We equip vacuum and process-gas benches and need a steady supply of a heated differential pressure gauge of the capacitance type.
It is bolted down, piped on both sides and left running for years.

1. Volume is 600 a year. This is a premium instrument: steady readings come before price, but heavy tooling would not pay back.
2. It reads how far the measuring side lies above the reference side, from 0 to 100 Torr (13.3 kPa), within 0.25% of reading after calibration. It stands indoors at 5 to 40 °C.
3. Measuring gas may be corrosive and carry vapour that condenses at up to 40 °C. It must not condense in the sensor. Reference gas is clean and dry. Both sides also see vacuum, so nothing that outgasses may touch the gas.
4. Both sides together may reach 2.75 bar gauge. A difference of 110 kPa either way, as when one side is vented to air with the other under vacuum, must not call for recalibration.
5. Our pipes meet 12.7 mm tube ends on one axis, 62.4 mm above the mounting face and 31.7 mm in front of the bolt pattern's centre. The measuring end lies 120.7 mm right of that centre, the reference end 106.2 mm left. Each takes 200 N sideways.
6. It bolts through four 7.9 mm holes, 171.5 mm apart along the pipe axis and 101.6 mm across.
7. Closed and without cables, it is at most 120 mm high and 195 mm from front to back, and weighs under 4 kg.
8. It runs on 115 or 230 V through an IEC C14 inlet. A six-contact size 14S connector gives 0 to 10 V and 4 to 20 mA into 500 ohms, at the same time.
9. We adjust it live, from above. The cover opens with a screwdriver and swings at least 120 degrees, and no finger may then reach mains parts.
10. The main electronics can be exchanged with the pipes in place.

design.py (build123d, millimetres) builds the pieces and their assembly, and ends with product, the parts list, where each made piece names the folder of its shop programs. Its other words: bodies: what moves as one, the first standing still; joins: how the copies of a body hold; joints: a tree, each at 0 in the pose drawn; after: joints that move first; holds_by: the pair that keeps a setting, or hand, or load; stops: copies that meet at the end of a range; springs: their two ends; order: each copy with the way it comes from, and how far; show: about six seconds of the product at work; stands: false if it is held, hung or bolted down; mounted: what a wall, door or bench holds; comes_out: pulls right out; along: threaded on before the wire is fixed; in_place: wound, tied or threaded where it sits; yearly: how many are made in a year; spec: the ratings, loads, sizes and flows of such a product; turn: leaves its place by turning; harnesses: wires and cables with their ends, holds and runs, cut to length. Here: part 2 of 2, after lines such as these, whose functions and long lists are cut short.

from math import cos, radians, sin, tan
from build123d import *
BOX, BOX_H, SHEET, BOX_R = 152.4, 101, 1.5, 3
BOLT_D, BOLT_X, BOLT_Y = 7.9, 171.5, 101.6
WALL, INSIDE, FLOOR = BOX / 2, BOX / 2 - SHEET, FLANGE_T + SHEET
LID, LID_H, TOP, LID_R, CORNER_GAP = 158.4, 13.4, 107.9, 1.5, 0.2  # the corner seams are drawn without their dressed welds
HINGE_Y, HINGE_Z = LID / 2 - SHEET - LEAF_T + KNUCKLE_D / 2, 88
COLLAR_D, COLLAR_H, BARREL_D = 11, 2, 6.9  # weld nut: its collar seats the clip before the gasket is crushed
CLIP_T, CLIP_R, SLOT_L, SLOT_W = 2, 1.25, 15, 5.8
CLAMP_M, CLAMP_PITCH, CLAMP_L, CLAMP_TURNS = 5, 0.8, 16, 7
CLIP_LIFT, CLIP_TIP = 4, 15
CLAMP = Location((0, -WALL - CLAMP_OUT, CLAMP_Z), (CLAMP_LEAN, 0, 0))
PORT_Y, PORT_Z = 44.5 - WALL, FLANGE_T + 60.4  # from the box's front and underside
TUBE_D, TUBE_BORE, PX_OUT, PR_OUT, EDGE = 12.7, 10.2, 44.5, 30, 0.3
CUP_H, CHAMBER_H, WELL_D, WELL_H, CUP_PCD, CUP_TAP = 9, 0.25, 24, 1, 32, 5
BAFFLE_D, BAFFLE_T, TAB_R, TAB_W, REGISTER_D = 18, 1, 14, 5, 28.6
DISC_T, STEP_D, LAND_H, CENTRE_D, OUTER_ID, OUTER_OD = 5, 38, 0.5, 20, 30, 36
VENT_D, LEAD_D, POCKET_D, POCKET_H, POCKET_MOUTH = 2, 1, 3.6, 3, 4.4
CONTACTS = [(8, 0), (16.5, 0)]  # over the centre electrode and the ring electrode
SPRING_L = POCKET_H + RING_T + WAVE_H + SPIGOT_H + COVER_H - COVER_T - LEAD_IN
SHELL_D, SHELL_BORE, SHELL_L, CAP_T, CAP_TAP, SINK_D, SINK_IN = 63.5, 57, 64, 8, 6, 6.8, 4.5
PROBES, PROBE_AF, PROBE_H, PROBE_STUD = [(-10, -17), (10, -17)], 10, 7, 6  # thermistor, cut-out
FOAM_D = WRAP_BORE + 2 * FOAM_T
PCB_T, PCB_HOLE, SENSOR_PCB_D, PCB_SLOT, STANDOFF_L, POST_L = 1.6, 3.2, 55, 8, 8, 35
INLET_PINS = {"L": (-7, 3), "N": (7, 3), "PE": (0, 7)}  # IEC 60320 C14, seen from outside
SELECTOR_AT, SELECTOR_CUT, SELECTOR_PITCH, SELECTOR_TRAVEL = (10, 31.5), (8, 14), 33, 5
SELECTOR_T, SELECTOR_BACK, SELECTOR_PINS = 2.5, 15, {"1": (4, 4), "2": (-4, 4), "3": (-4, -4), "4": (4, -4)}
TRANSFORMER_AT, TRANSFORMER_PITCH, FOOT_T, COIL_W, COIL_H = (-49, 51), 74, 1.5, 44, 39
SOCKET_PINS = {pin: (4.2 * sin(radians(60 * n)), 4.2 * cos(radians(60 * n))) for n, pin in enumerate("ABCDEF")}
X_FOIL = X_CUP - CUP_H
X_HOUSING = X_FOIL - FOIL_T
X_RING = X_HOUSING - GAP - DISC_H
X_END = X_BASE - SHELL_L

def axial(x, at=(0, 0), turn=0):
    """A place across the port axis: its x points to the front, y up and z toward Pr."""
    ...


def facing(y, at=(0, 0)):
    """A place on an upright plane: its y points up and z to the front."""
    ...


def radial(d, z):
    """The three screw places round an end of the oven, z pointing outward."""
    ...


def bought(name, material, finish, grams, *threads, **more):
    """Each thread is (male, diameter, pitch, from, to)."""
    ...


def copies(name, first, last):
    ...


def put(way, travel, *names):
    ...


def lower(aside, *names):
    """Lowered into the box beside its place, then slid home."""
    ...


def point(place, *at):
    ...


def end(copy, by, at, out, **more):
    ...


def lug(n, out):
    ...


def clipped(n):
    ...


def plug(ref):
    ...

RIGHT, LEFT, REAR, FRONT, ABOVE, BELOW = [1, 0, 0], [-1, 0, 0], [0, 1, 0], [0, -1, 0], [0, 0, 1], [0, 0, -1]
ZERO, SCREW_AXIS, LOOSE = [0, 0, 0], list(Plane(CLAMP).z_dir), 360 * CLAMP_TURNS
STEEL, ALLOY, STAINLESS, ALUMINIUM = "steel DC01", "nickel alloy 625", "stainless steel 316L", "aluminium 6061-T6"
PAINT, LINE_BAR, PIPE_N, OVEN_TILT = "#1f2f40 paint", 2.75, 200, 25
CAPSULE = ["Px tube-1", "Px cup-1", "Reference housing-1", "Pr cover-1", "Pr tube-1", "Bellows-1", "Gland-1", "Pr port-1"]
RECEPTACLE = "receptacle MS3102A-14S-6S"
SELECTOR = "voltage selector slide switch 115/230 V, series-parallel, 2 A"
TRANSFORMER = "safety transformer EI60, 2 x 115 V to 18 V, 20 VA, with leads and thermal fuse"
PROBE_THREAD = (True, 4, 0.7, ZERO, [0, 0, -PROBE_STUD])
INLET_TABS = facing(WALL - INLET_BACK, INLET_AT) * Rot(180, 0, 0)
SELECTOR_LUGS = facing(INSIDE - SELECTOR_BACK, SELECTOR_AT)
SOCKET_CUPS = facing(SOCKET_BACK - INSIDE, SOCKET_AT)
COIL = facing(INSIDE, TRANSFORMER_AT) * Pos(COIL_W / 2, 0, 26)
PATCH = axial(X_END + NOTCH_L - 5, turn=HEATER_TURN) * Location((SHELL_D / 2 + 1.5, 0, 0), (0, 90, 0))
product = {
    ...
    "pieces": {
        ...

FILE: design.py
        "Heater": bought("polyimide foil heater 44 x 198, 24 V 10 W, self-adhesive", "polyimide", "#c8761a plastic", 5, flexible=True),
        "Thermistor": bought("NTC thermistor 10k, screw-in M4, with leads", "aluminium", "aluminium", 2, PROBE_THREAD),
        "Thermal cut-out": bought("bimetal thermal cut-out 70 C, 2.5 A, screw-in M4, with leads", "brass", "brass", 4, PROBE_THREAD),
        "Receptacle shell": bought(RECEPTACLE, "aluminium", "#a5a392 paint", 14),
        "Receptacle insert": bought(RECEPTACLE, "bakelite", "#3a6fc0 plastic", 7),  # with its six contacts
        # The inlet takes a 5 x 20 fuse: T125 mA at 230 V, T250 mA at 115 V.
        "Mains inlet": bought("IEC appliance inlet C14, 10 A, with fuse, snap-in, 1.5 mm panel", "PA6", "black plastic", 17),
        "Voltage selector": bought(SELECTOR, "PA6 V0", "black plastic", 8),
        "Selector slider": bought(SELECTOR, "PA6", "red plastic", 0.5),
        "Transformer core": bought(TRANSFORMER, "electrical steel M400-50A", "dark grey paint", 400),
        "Transformer coil": bought(TRANSFORMER, "PA6", "#d9b84a plastic", 150),  # copper on this bobbin
        "Clinch stud": {"bought": "STUD M4x10", "finish": PAINT},
        "Earth stud": bought("earthing weld stud M4 x 10", "mild steel S235", "copper plated steel", 1,
                             (True, 4, 0.7, [0, 0, 2], [0, 0, 10])),
        "Post": bought("hexagon standoff M3 x 35, female-female, 5.5 across flats, brass", "brass", "brass", 6,
                       (False, 3, 0.5, ZERO, [0, 0, 8]), (False, 3, 0.5, [0, 0, POST_L], [0, 0, POST_L - 8])),
        "Standoff": bought("brass board spacer M3 x 8, male-female", "brass", "brass", 1.8,
                           (True, 3, 0.5, ZERO, [0, 0, -6]), (False, 3, 0.5, [0, 0, STANDOFF_L], [0, 0, 2])),
        "Guard washer": bought("large or penny washer ISO7093 M3, 9 x 0.8, zinc steel", STEEL, "zinc steel", 0.35),
        "P-clip": bought("nylon P-clip 6 mm, 10 wide, M4, black", "PA6", "black plastic", 0.7, flexible=True),
        # Port, cup and shell screws go in with thread locker; none comes near the guard.
        "Px screw": {"bought": "ISO7045 M4x6", "finish": "stainless"},
        "Pr screw": {"bought": "ISO7045 M4x6", "finish": "stainless"},
        "Receptacle screw": {"bought": "ISO7045 M3x10", "finish": "stainless"},
        "Selector screw": {"bought": "ISO7045 M3x10", "finish": "stainless"},
        "Screw M3": {"bought": "ISO7045 M3x6", "finish": "stainless"},
        "Cup screw": {"bought": "ISO10642 M3x12", "finish": "stainless"},
        "Shell screw": {"bought": "ISO10642 M3x8", "finish": "stainless"},
        "Nut M3": {"bought": "ISO10511 M3"},
        "Nut M4": {"bought": "ISO10511 M4"},
        "Washer M3": {"bought": "ISO7089 M3", "finish": "stainless"},
        "Washer M4": {"bought": "ISO7089 M4", "finish": "stainless"},
    },
    "bodies": {"box": ["Body-1"], "lid": ["Lid-1", "Lid leaf-1", "Lid gasket-1", "Label-1", "Earth stud-3", "Washer M4-11", "Nut M4-5"],
               "screw": ["Clamp screw-1"], "clip": ["Clip-1"], "slider": ["Selector slider-1"]},
    "joins": [
        # TIG seams at the end walls; spot and stud welds elsewhere
        *[[name, "Body-1", "weld"] for name in ("Pr wall-1", "Px wall-1", "Flange-1", "Flange-2", "Clamp bracket-1",
                                                "Box leaf-1", "Earth stud-1", "Earth stud-2")],
        *[[name, "Body-1", "press"] for name in copies("Clinch stud", 1, 4)],
        ["Lid leaf-1", "Lid-1", "weld"], ["Earth stud-3", "Lid-1", "weld"], ["Weld nut-1", "Clamp bracket-1", "weld"],
        # the capsule is laser welded
        *[[name, "Px cup-1", "weld"] for name in ("Px tube-1", "Baffle-1", "Diaphragm-1")],
        *[[name, "Reference housing-1", "weld"] for name in ("Diaphragm-1", "Pr cover-1")],
        *[[name, "Pr cover-1", "weld"] for name in ("Pr tube-1", "Feedthrough eyelet-1", "Feedthrough eyelet-2")],
        ["Bellows-1", "Pr tube-1", "weld"], ["Gland-1", "Bellows-1", "weld"], ["Px plate-1", "Px tube-1", "weld"],
        *[[name, "Sensor board-1", "solder"] for name in copies("Feedthrough pin", 1, 2)],
        # self-adhesive pieces
        ["Lid gasket-1", "Lid-1", "glue"], ["Label-1", "Lid-1", "glue"], ["Heater-1", "Oven shell-1", "glue"],
        ["Foam wrap-1", "Heater-1", "glue"], ["Px pad-1", "Oven base-1", "glue"], ["Pr pad-1", "Oven cap-1", "glue"],
        ["Mains inlet-1", "Body-1", "snap"],
    ],
    "joints": [
        {"name": "screw", "type": "screw", "on": "box", "moves": "screw", "at": point(CLAMP), "axis": SCREW_AXIS,
         "pitch": CLAMP_PITCH, "range": [0, 360 * (CLAMP_L - CLIP_T) / CLAMP_PITCH], "comes_out": True},
        # once loose, the clip can also swivel on the screw and shift along its slot
        {"name": "clip", "type": "turn-slide", "on": "box", "moves": "clip", "at": point(CLAMP, 0, 0, COLLAR_H + CLIP_T / 2),
         "axis": SCREW_AXIS, "about": RIGHT, "range": {"slide": [0, CLAMP_TURNS * CLAMP_PITCH], "turn": [0, CLIP_TIP]},
         "after": {"screw": LOOSE, "clip.slide": CLIP_LIFT}, "holds_by": ["Clamp screw-1", "Clip-1"]},
        {"name": "lid", "type": "hinge", "on": "box", "moves": "lid", "at": [0, HINGE_Y, HINGE_Z], "axis": LEFT, "range": [0, 185],
         "after": {"screw": LOOSE, "clip.slide": CLIP_LIFT, "clip.turn": CLIP_TIP}, "holds_by": "hand"},
        # down is 115 V, up 230 V
        {"name": "selector", "type": "slide", "on": "box", "moves": "slider", "at": point(facing(INSIDE, SELECTOR_AT)),
         "axis": ABOVE, "range": [0, SELECTOR_TRAVEL], "holds_by": ["Selector slider-1", "Voltage selector-1"]},
    ],
    "stops": [
        {"joint": "lid", "at": 185, "between": ["Lid-1", "Box leaf-1"]},
        {"joint": "clip.slide", "at": 0, "between": ["Clip-1", "Weld nut-1"]},
        {"joint": "clip.slide", "at": CLAMP_TURNS * CLAMP_PITCH, "between": ["Clip-1", "Clamp screw-1"]},
        *[{"joint": "selector", "at": at, "between": ["Selector slider-1", "Voltage selector-1"]} for at in (0, SELECTOR_TRAVEL)],
    ],
    "springs": [{"copy": f"Contact spring-{n}", "from": ["box", point(axial(X_RING + POCKET_H, p))],
                 "to": ["box", point(axial(X_RING + POCKET_H - SPRING_L, p))]} for n, p in enumerate(CONTACTS, 1)],
    "order": [
        # The foil comes in its stretcher, is welded taut between cup and housing, and only then released and trimmed.
        {"group": "cell", "steps": [
            {"put": ["Px cup-1"]},
            put(RIGHT, 20, "Px tube-1"),
            *[put(LEFT, 30, f"{name}-1") for name in ("Baffle", "Diaphragm", "Reference housing")]]},
        {"group": "oven", "steps": [
            {"put": ["Pr cover-1"]},
            *[put(LEFT, 30, *[f"Feedthrough {part}-{n}" for part in ("eyelet", "glass", "pin")]) for n in (1, 2)],
            put(LEFT, 20, "Pr tube-1"),
            put(LEFT, 20, "Bellows-1"),
            put(LEFT, 20, "Gland-1", "Gland nut-1"),
            # The stack is built in plain sight on the upturned cover; the cell goes over it, clocked by the tapped holes of both.
            put(RIGHT, 20, *copies("Contact spring", 1, 2)),
            *[put(RIGHT, 30, f"{name}-1") for name in ("Wave spring", "Thrust ring", "Electrode disc", "Gap shim")],
            put(RIGHT, 30, "@cell"),
            # The oven's slip fits, and the base's bore round the tube, are filled with heat-conducting paste.
            put(RIGHT, 70, "Oven base-1"),
            put(RIGHT, 20, *copies("Cup screw", 1, 3)),
            put(RIGHT, 60, "Px plate-1"),  # welded from outside, on a gauge as thick as the pad
            put(LEFT, 20, *copies("Standoff", 1, 3)),
            {"put": ["Sensor board-1"], "path": [[-5, 0, 0], [0, 0, 60]]},
            put(LEFT, 15, *copies("Screw M3", 1, 3)),
            put(LEFT, 130, "Oven shell-1"),
            put(LEFT, 80, "Oven cap-1"),
            *[put(list(Plane(axial(0) * p).z_dir), 15, f"Shell screw-{n}", f"Shell screw-{n + 3}")
              for n, p in enumerate(radial(SHELL_D, 0), 1)],
            {"put": ["Heater-1"], "in_place": "wound"},
            {"put": ["Foam wrap-1"], "in_place": "wound"},
            put(LEFT, 40, "Thermistor-1", "Thermal cut-out-1"),
            put(REAR, 80, "Px pad-1", "Pr pad-1")]},  # they are bent open at their slits and pressed home
        {"put": ["Body-1"]},
        put(FRONT, 15, *copies("Earth stud", 1, 2)),
        put(REAR, 15, *copies("Clinch stud", 1, 2)),
        put(BELOW, 15, *copies("Clinch stud", 3, 4)),
        put(BELOW, 10, "Flange-1", "Flange-2"),
        {"group": "bracket", "steps": [{"put": ["Clamp bracket-1"]}, put(SCREW_AXIS, 10, "Weld nut-1")]},
        put(FRONT, 10, "@bracket"),
        put(REAR, 10, "Box leaf-1"),
        put(LEFT, 30, "Pr wall-1"),
        put(RIGHT, 30, "Px wall-1"),
        # The hinge is welded on with its pin in. The pin is then drawn, the knuckles are plugged, and box and lid are coated.
        put(REAR, 40, "Mains inlet-1"),
        put(FRONT, 20, "Voltage selector-1", "Selector slider-1"),
        put(REAR, 15, *copies("Selector screw", 1, 2)),
        put(FRONT, 15, *copies("Nut M3", 3, 4)),
        lower([0, -15, 0], "Transformer core-1", "Transformer coil-1"),
        lower([0, -70, 0], *copies("Washer M4", 7, 8)),
        lower([0, -70, 0], *copies("Nut M4", 1, 2)),
        put(FRONT, 15, "Washer M4-9"),
        put(FRONT, 15, "Nut M4-3"),
        put(ABOVE, 12, *copies("P-clip", 1, 2)),
        put(ABOVE, 12, *copies("Washer M4", 12, 13)),
        put(ABOVE, 12, *copies("Nut M4", 6, 7)),
        # The oven is angled in, Px tube first, and swung down until its plate lies on the wall.
        {"put": ["@oven"], "turn": {"at": [INSIDE, PORT_Y, PORT_Z + FOAM_D / 2], "axis": REAR, "angle": OVEN_TILT},
         "path": [point(Rot(0, OVEN_TILT, 0), -PX_OUT, 0, 0), [0, 0, TOP]]},
        put(RIGHT, 10, *copies("Washer M4", 1, 3)),
        put(RIGHT, 15, *copies("Px screw", 1, 3)),
        put(ABOVE, 80, "Port plate-1"),
        put(LEFT, 10, *copies("Washer M4", 4, 6)),
        put(LEFT, 15, *copies("Pr screw", 1, 3)),
        put(LEFT, 40, "Face seal gasket-1"),
        put(ABOVE, 60, "Jam nut-1"),
        put(LEFT, 40, "Pr port-1"),
        # Board, guard and posts are one unit: unplugged, and freed by four screws from outside, it lifts out past the oven.
        {"group": "board", "steps": [
            {"put": ["Main board-1"]},
            put(REAR, 10, *copies("Standoff", 4, 7)),
            put(FRONT, 30, *copies("Screw M3", 8, 11)),
            put(REAR, 10, *copies("Guard washer", 5, 8)),
            put(REAR, 10, "Mains guard-1"),
            put(REAR, 40, *copies("Guard washer", 1, 4)),
            put(REAR, 40, *copies("Post", 1, 4))]},
        put(ABOVE, TOP, "@board"),
        put(REAR, 15, *copies("Screw M3", 4, 7)),
        put(REAR, 15, "Receptacle shell-1", "Receptacle insert-1"),
        put(FRONT, 15, *copies("Washer M3", 1, 2)),
        put(FRONT, 25, *copies("Receptacle screw", 1, 2)),
        put(REAR, 15, *copies("Nut M3", 1, 2)),
        # The earth strap is bolted to the box, then to the lid as that lies open behind it.
        put(FRONT, 15, "Washer M4-10"),
        put(FRONT, 15, "Nut M4-4"),
        {"group": "lid", "steps": [
            {"put": ["Lid-1"]}, put(BELOW, 20, "Lid leaf-1", "Earth stud-3"),
            put(BELOW, 30, "Lid gasket-1"), put(ABOVE, 10, "Label-1"),
            put(BELOW, 15, "Washer M4-11"), put(BELOW, 15, "Nut M4-5")]},
        put(ABOVE, 30, "@lid"),
        put(RIGHT, 160, "Hinge pin-1"),
        put(SCREW_AXIS, 40, "Clip-1"),
        put(SCREW_AXIS, 40, "Clamp screw-1"),
    ],
    "harnesses": [
        {"name": "Earth", "after": "Nut M4-2",
         "ends": {"inlet": end("Mains inlet-1", "flag", point(INLET_TABS, *INLET_PINS["PE"], 3), ABOVE),
                  "stud": lug(1, RIGHT)},
         "runs": [["inlet", 53, "stud"]],
         "wires": [["PE", "inlet.1", "stud.1", "AWG18 green-yellow"]]},
        {"name": "Lid earth", "after": "Nut M3-2",
         "ends": {"box": lug(2, ABOVE), "lid": {**lug(3, REAR), "after": "Label-1"}},
         "runs": [["box", 105, "lid"]],
         "wires": [["PE", "box.1", "lid.1", "AWG18 green-yellow flex"]]},
        # At 115 V the selector joins lugs 1 to 2 and 3 to 4; at 230 V, 2 to 3. The inlet takes insulated crimp flags.
        # Both runs are sleeved up to the selector's lugs, and clipped to the floor, below the posts.
        {"name": "Mains", "after": "P-clip-2",
         "ends": {"inlet": end("Mains inlet-1", "flag", point(INLET_TABS, 0, 3, 3), BELOW,
                               pins={pin: point(INLET_TABS, *INLET_PINS[pin], 3) for pin in "LN"}),
                  "selector": end("Voltage selector-1", "solder", point(SELECTOR_LUGS), FRONT,
                                  pins={pin: point(SELECTOR_LUGS, *p) for pin, p in SELECTOR_PINS.items()}),
                  "primary": end("Transformer coil-1", "lead", point(COIL, -7.5, -COIL_H / 2, 0), BELOW, row=REAR, pitch=2)},
         "holds": {"supply clip": clipped(1), "primary clip": clipped(2)},
         "runs": [{"via": ["inlet", 38, "supply clip", 39, "selector"], "cover": "sleeve"},
                  {"via": ["primary", 41, "primary clip", 40, "selector"], "cover": "sleeve"}],
         "wires": [["L", "inlet.L", "selector.1", "AWG20 brown 600 V", 0.2], ["N", "inlet.N", "selector.4", "AWG20 blue 600 V", 0.2],
                   ["L", "primary.1", "selector.1", "AWG22 brown 600 V", 0.1], ["P1", "primary.2", "selector.3", "AWG22 grey 600 V", 0.1],
                   ["P2", "primary.3", "selector.2", "AWG22 violet 600 V", 0.1], ["N", "primary.4", "selector.4", "AWG22 blue 600 V", 0.1]]},
        {"name": "Secondary", "after": "Screw M3-7",
         "ends": {"coil": end("Transformer coil-1", "lead", point(COIL, -4, 0, 15), FRONT, row=ABOVE, pitch=3), "main": plug("J1")},
         "runs": [{"via": ["coil", 42, "main"], "cover": "twisted"}],
         "wires": [[f"AC{n}", f"coil.{n}", f"main.{n}", "AWG22 yellow", 0.9] for n in (1, 2)]},
        {"name": "Sensor", "after": "Screw M3-7",
         "ends": {"sensor": {"board": "Sensor board-1", "ref": "J1", "after": "Screw M3-3"}, "main": plug("J2")},
         "runs": [["sensor", 52, "main"]],
         "wires": [[net, f"sensor.{n}", f"main.{n}", f"AWG26 {colour} PTFE", 0.01]
                   for n, (net, colour) in enumerate((("EXC", "red"), ("GND", "black"), ("COM", "blue"), ("SIG", "white")), 1)]},
        {"name": "Oven", "after": "Screw M3-7",
         "ends": {"main": plug("J3"),
                  "heater": end("Heater-1", "lead", point(PATCH), list(Plane(PATCH).z_dir), row=RIGHT, pitch=2),
                  "thermistor": end("Thermistor-1", "lead", point(axial(X_END - PROBE_H, PROBES[0])), LEFT, row=REAR, pitch=2),
                  "cutout": end("Thermal cut-out-1", "lead", point(axial(X_END - PROBE_H, PROBES[1])), LEFT, row=REAR, pitch=2)},
         "holds": {"fork": {"at": [-16, -8, 44], "along": REAR}},
         "runs": [["heater", 80, "main"], ["thermistor", 22, "fork"], ["cutout", 45, "fork"], ["fork", 36, "main"]],
         "wires": [["+24V", "main.1", "cutout.1", "AWG24 red PTFE", 0.45], ["LINK", "main.2", "cutout.2", "AWG24 red PTFE", 0.45],
                   ["LINK", "main.3", "heater.1", "AWG24 yellow PTFE", 0.45], ["HEAT", "main.4", "heater.2", "AWG24 yellow PTFE", 0.45],
                   ["TEMP", "main.5", "thermistor.1", "AWG26 black PTFE"], ["GND", "main.6", "thermistor.2", "AWG26 black PTFE"]]},
        {"name": "Signal", "after": "Nut M3-2",
         "ends": {"main": plug("J4"),
                  "socket": end("Receptacle insert-1", "solder", point(SOCKET_CUPS), REAR,
                                pins={pin: point(SOCKET_CUPS, *p) for pin, p in SOCKET_PINS.items()})},
         "runs": [{"via": ["main", 100, "socket"], "cover": "twisted"}],
         "wires": [["VOUT", "main.1", "socket.A", "AWG24 white"], ["COM", "main.2", "socket.B", "AWG24 black"],
                   ["IOUT", "main.3", "socket.C", "AWG24 orange", 0.02], ["COM", "main.4", "socket.D", "AWG24 grey", 0.02]]},
    ],
    "show": [
        {"move": {"selector": SELECTOR_TRAVEL}, "seconds": 0.3},
        {"move": {"screw": LOOSE}, "seconds": 1},
        {"move": {"clip.slide": CLIP_LIFT}, "seconds": 0.3},
        {"move": {"clip.turn": CLIP_TIP}, "seconds": 0.3},
        {"move": {"lid": 120}, "seconds": 2},
        {"move": {"lid": 0}, "seconds": 1.5},
        {"move": {"clip.turn": 0}, "seconds": 0.3},
        {"move": {"clip.slide": 0}, "seconds": 0.3},
        {"move": {"screw": 0}, "seconds": 1},
    ],
    "stands": False,
    "mounted": ["Flange-1", "Flange-2"],
    "spec": {
        "size": [BOX + PX_OUT + PR_OUT, None, TOP], "volts": 230, "watts": 20, "hot": {"Heater-1": 45}, "range_c": [5, 40],
        "bar": LINE_BAR, "mbar": 0.01, "vacuum": CAPSULE,
        "wetted": [*CAPSULE, "Diaphragm-1", "Baffle-1", "Electrode disc-1", "Gap shim-1", "Thrust ring-1", "Wave spring-1",
                   "Face seal gasket-1", *[f"{name}-{n}" for n in (1, 2) for name in (
                       "Contact spring", "Feedthrough eyelet", "Feedthrough glass", "Feedthrough pin")]],
        "mates": [["Px tube-1", "weld end 12.7", point(axial(WALL + PX_OUT)), RIGHT],
                  ["Pr port-1", "weld end 12.7", point(axial(-WALL - PR_OUT)), LEFT],
                  *[[name, f"holes {BOLT_Y}"] for name in copies("Flange", 1, 2)]],
        "loads": [*[{"in": name, "bar": LINE_BAR} for name in ("Px cup-1", "Reference housing-1", "Pr cover-1")],
                  {"on": "Px tube-1", "newtons": PIPE_N, "way": BELOW, "at": point(axial(WALL + PX_OUT))},
                  {"on": "Pr port-1", "newtons": PIPE_N, "way": BELOW, "at": point(axial(-WALL - PR_OUT))}],
        # nothing flows through: each port is a dead end, open as far as its side of the diaphragm
        "flows": [{"of": "nitrogen", "bar": LINE_BAR, "in": point(axial(WALL + PX_OUT - 1)),
                   "out": point(axial(X_FOIL + BAFFLE_T, (-(BAFFLE_D + WELL_D) / 4, 0)))},
                  {"of": "nitrogen", "bar": LINE_BAR, "in": point(axial(1 - WALL - PR_OUT)),
                   "out": point(axial(X_HOUSING - LAND_H, ((CENTRE_D + OUTER_ID) / 4, 0)))}],
    },
}
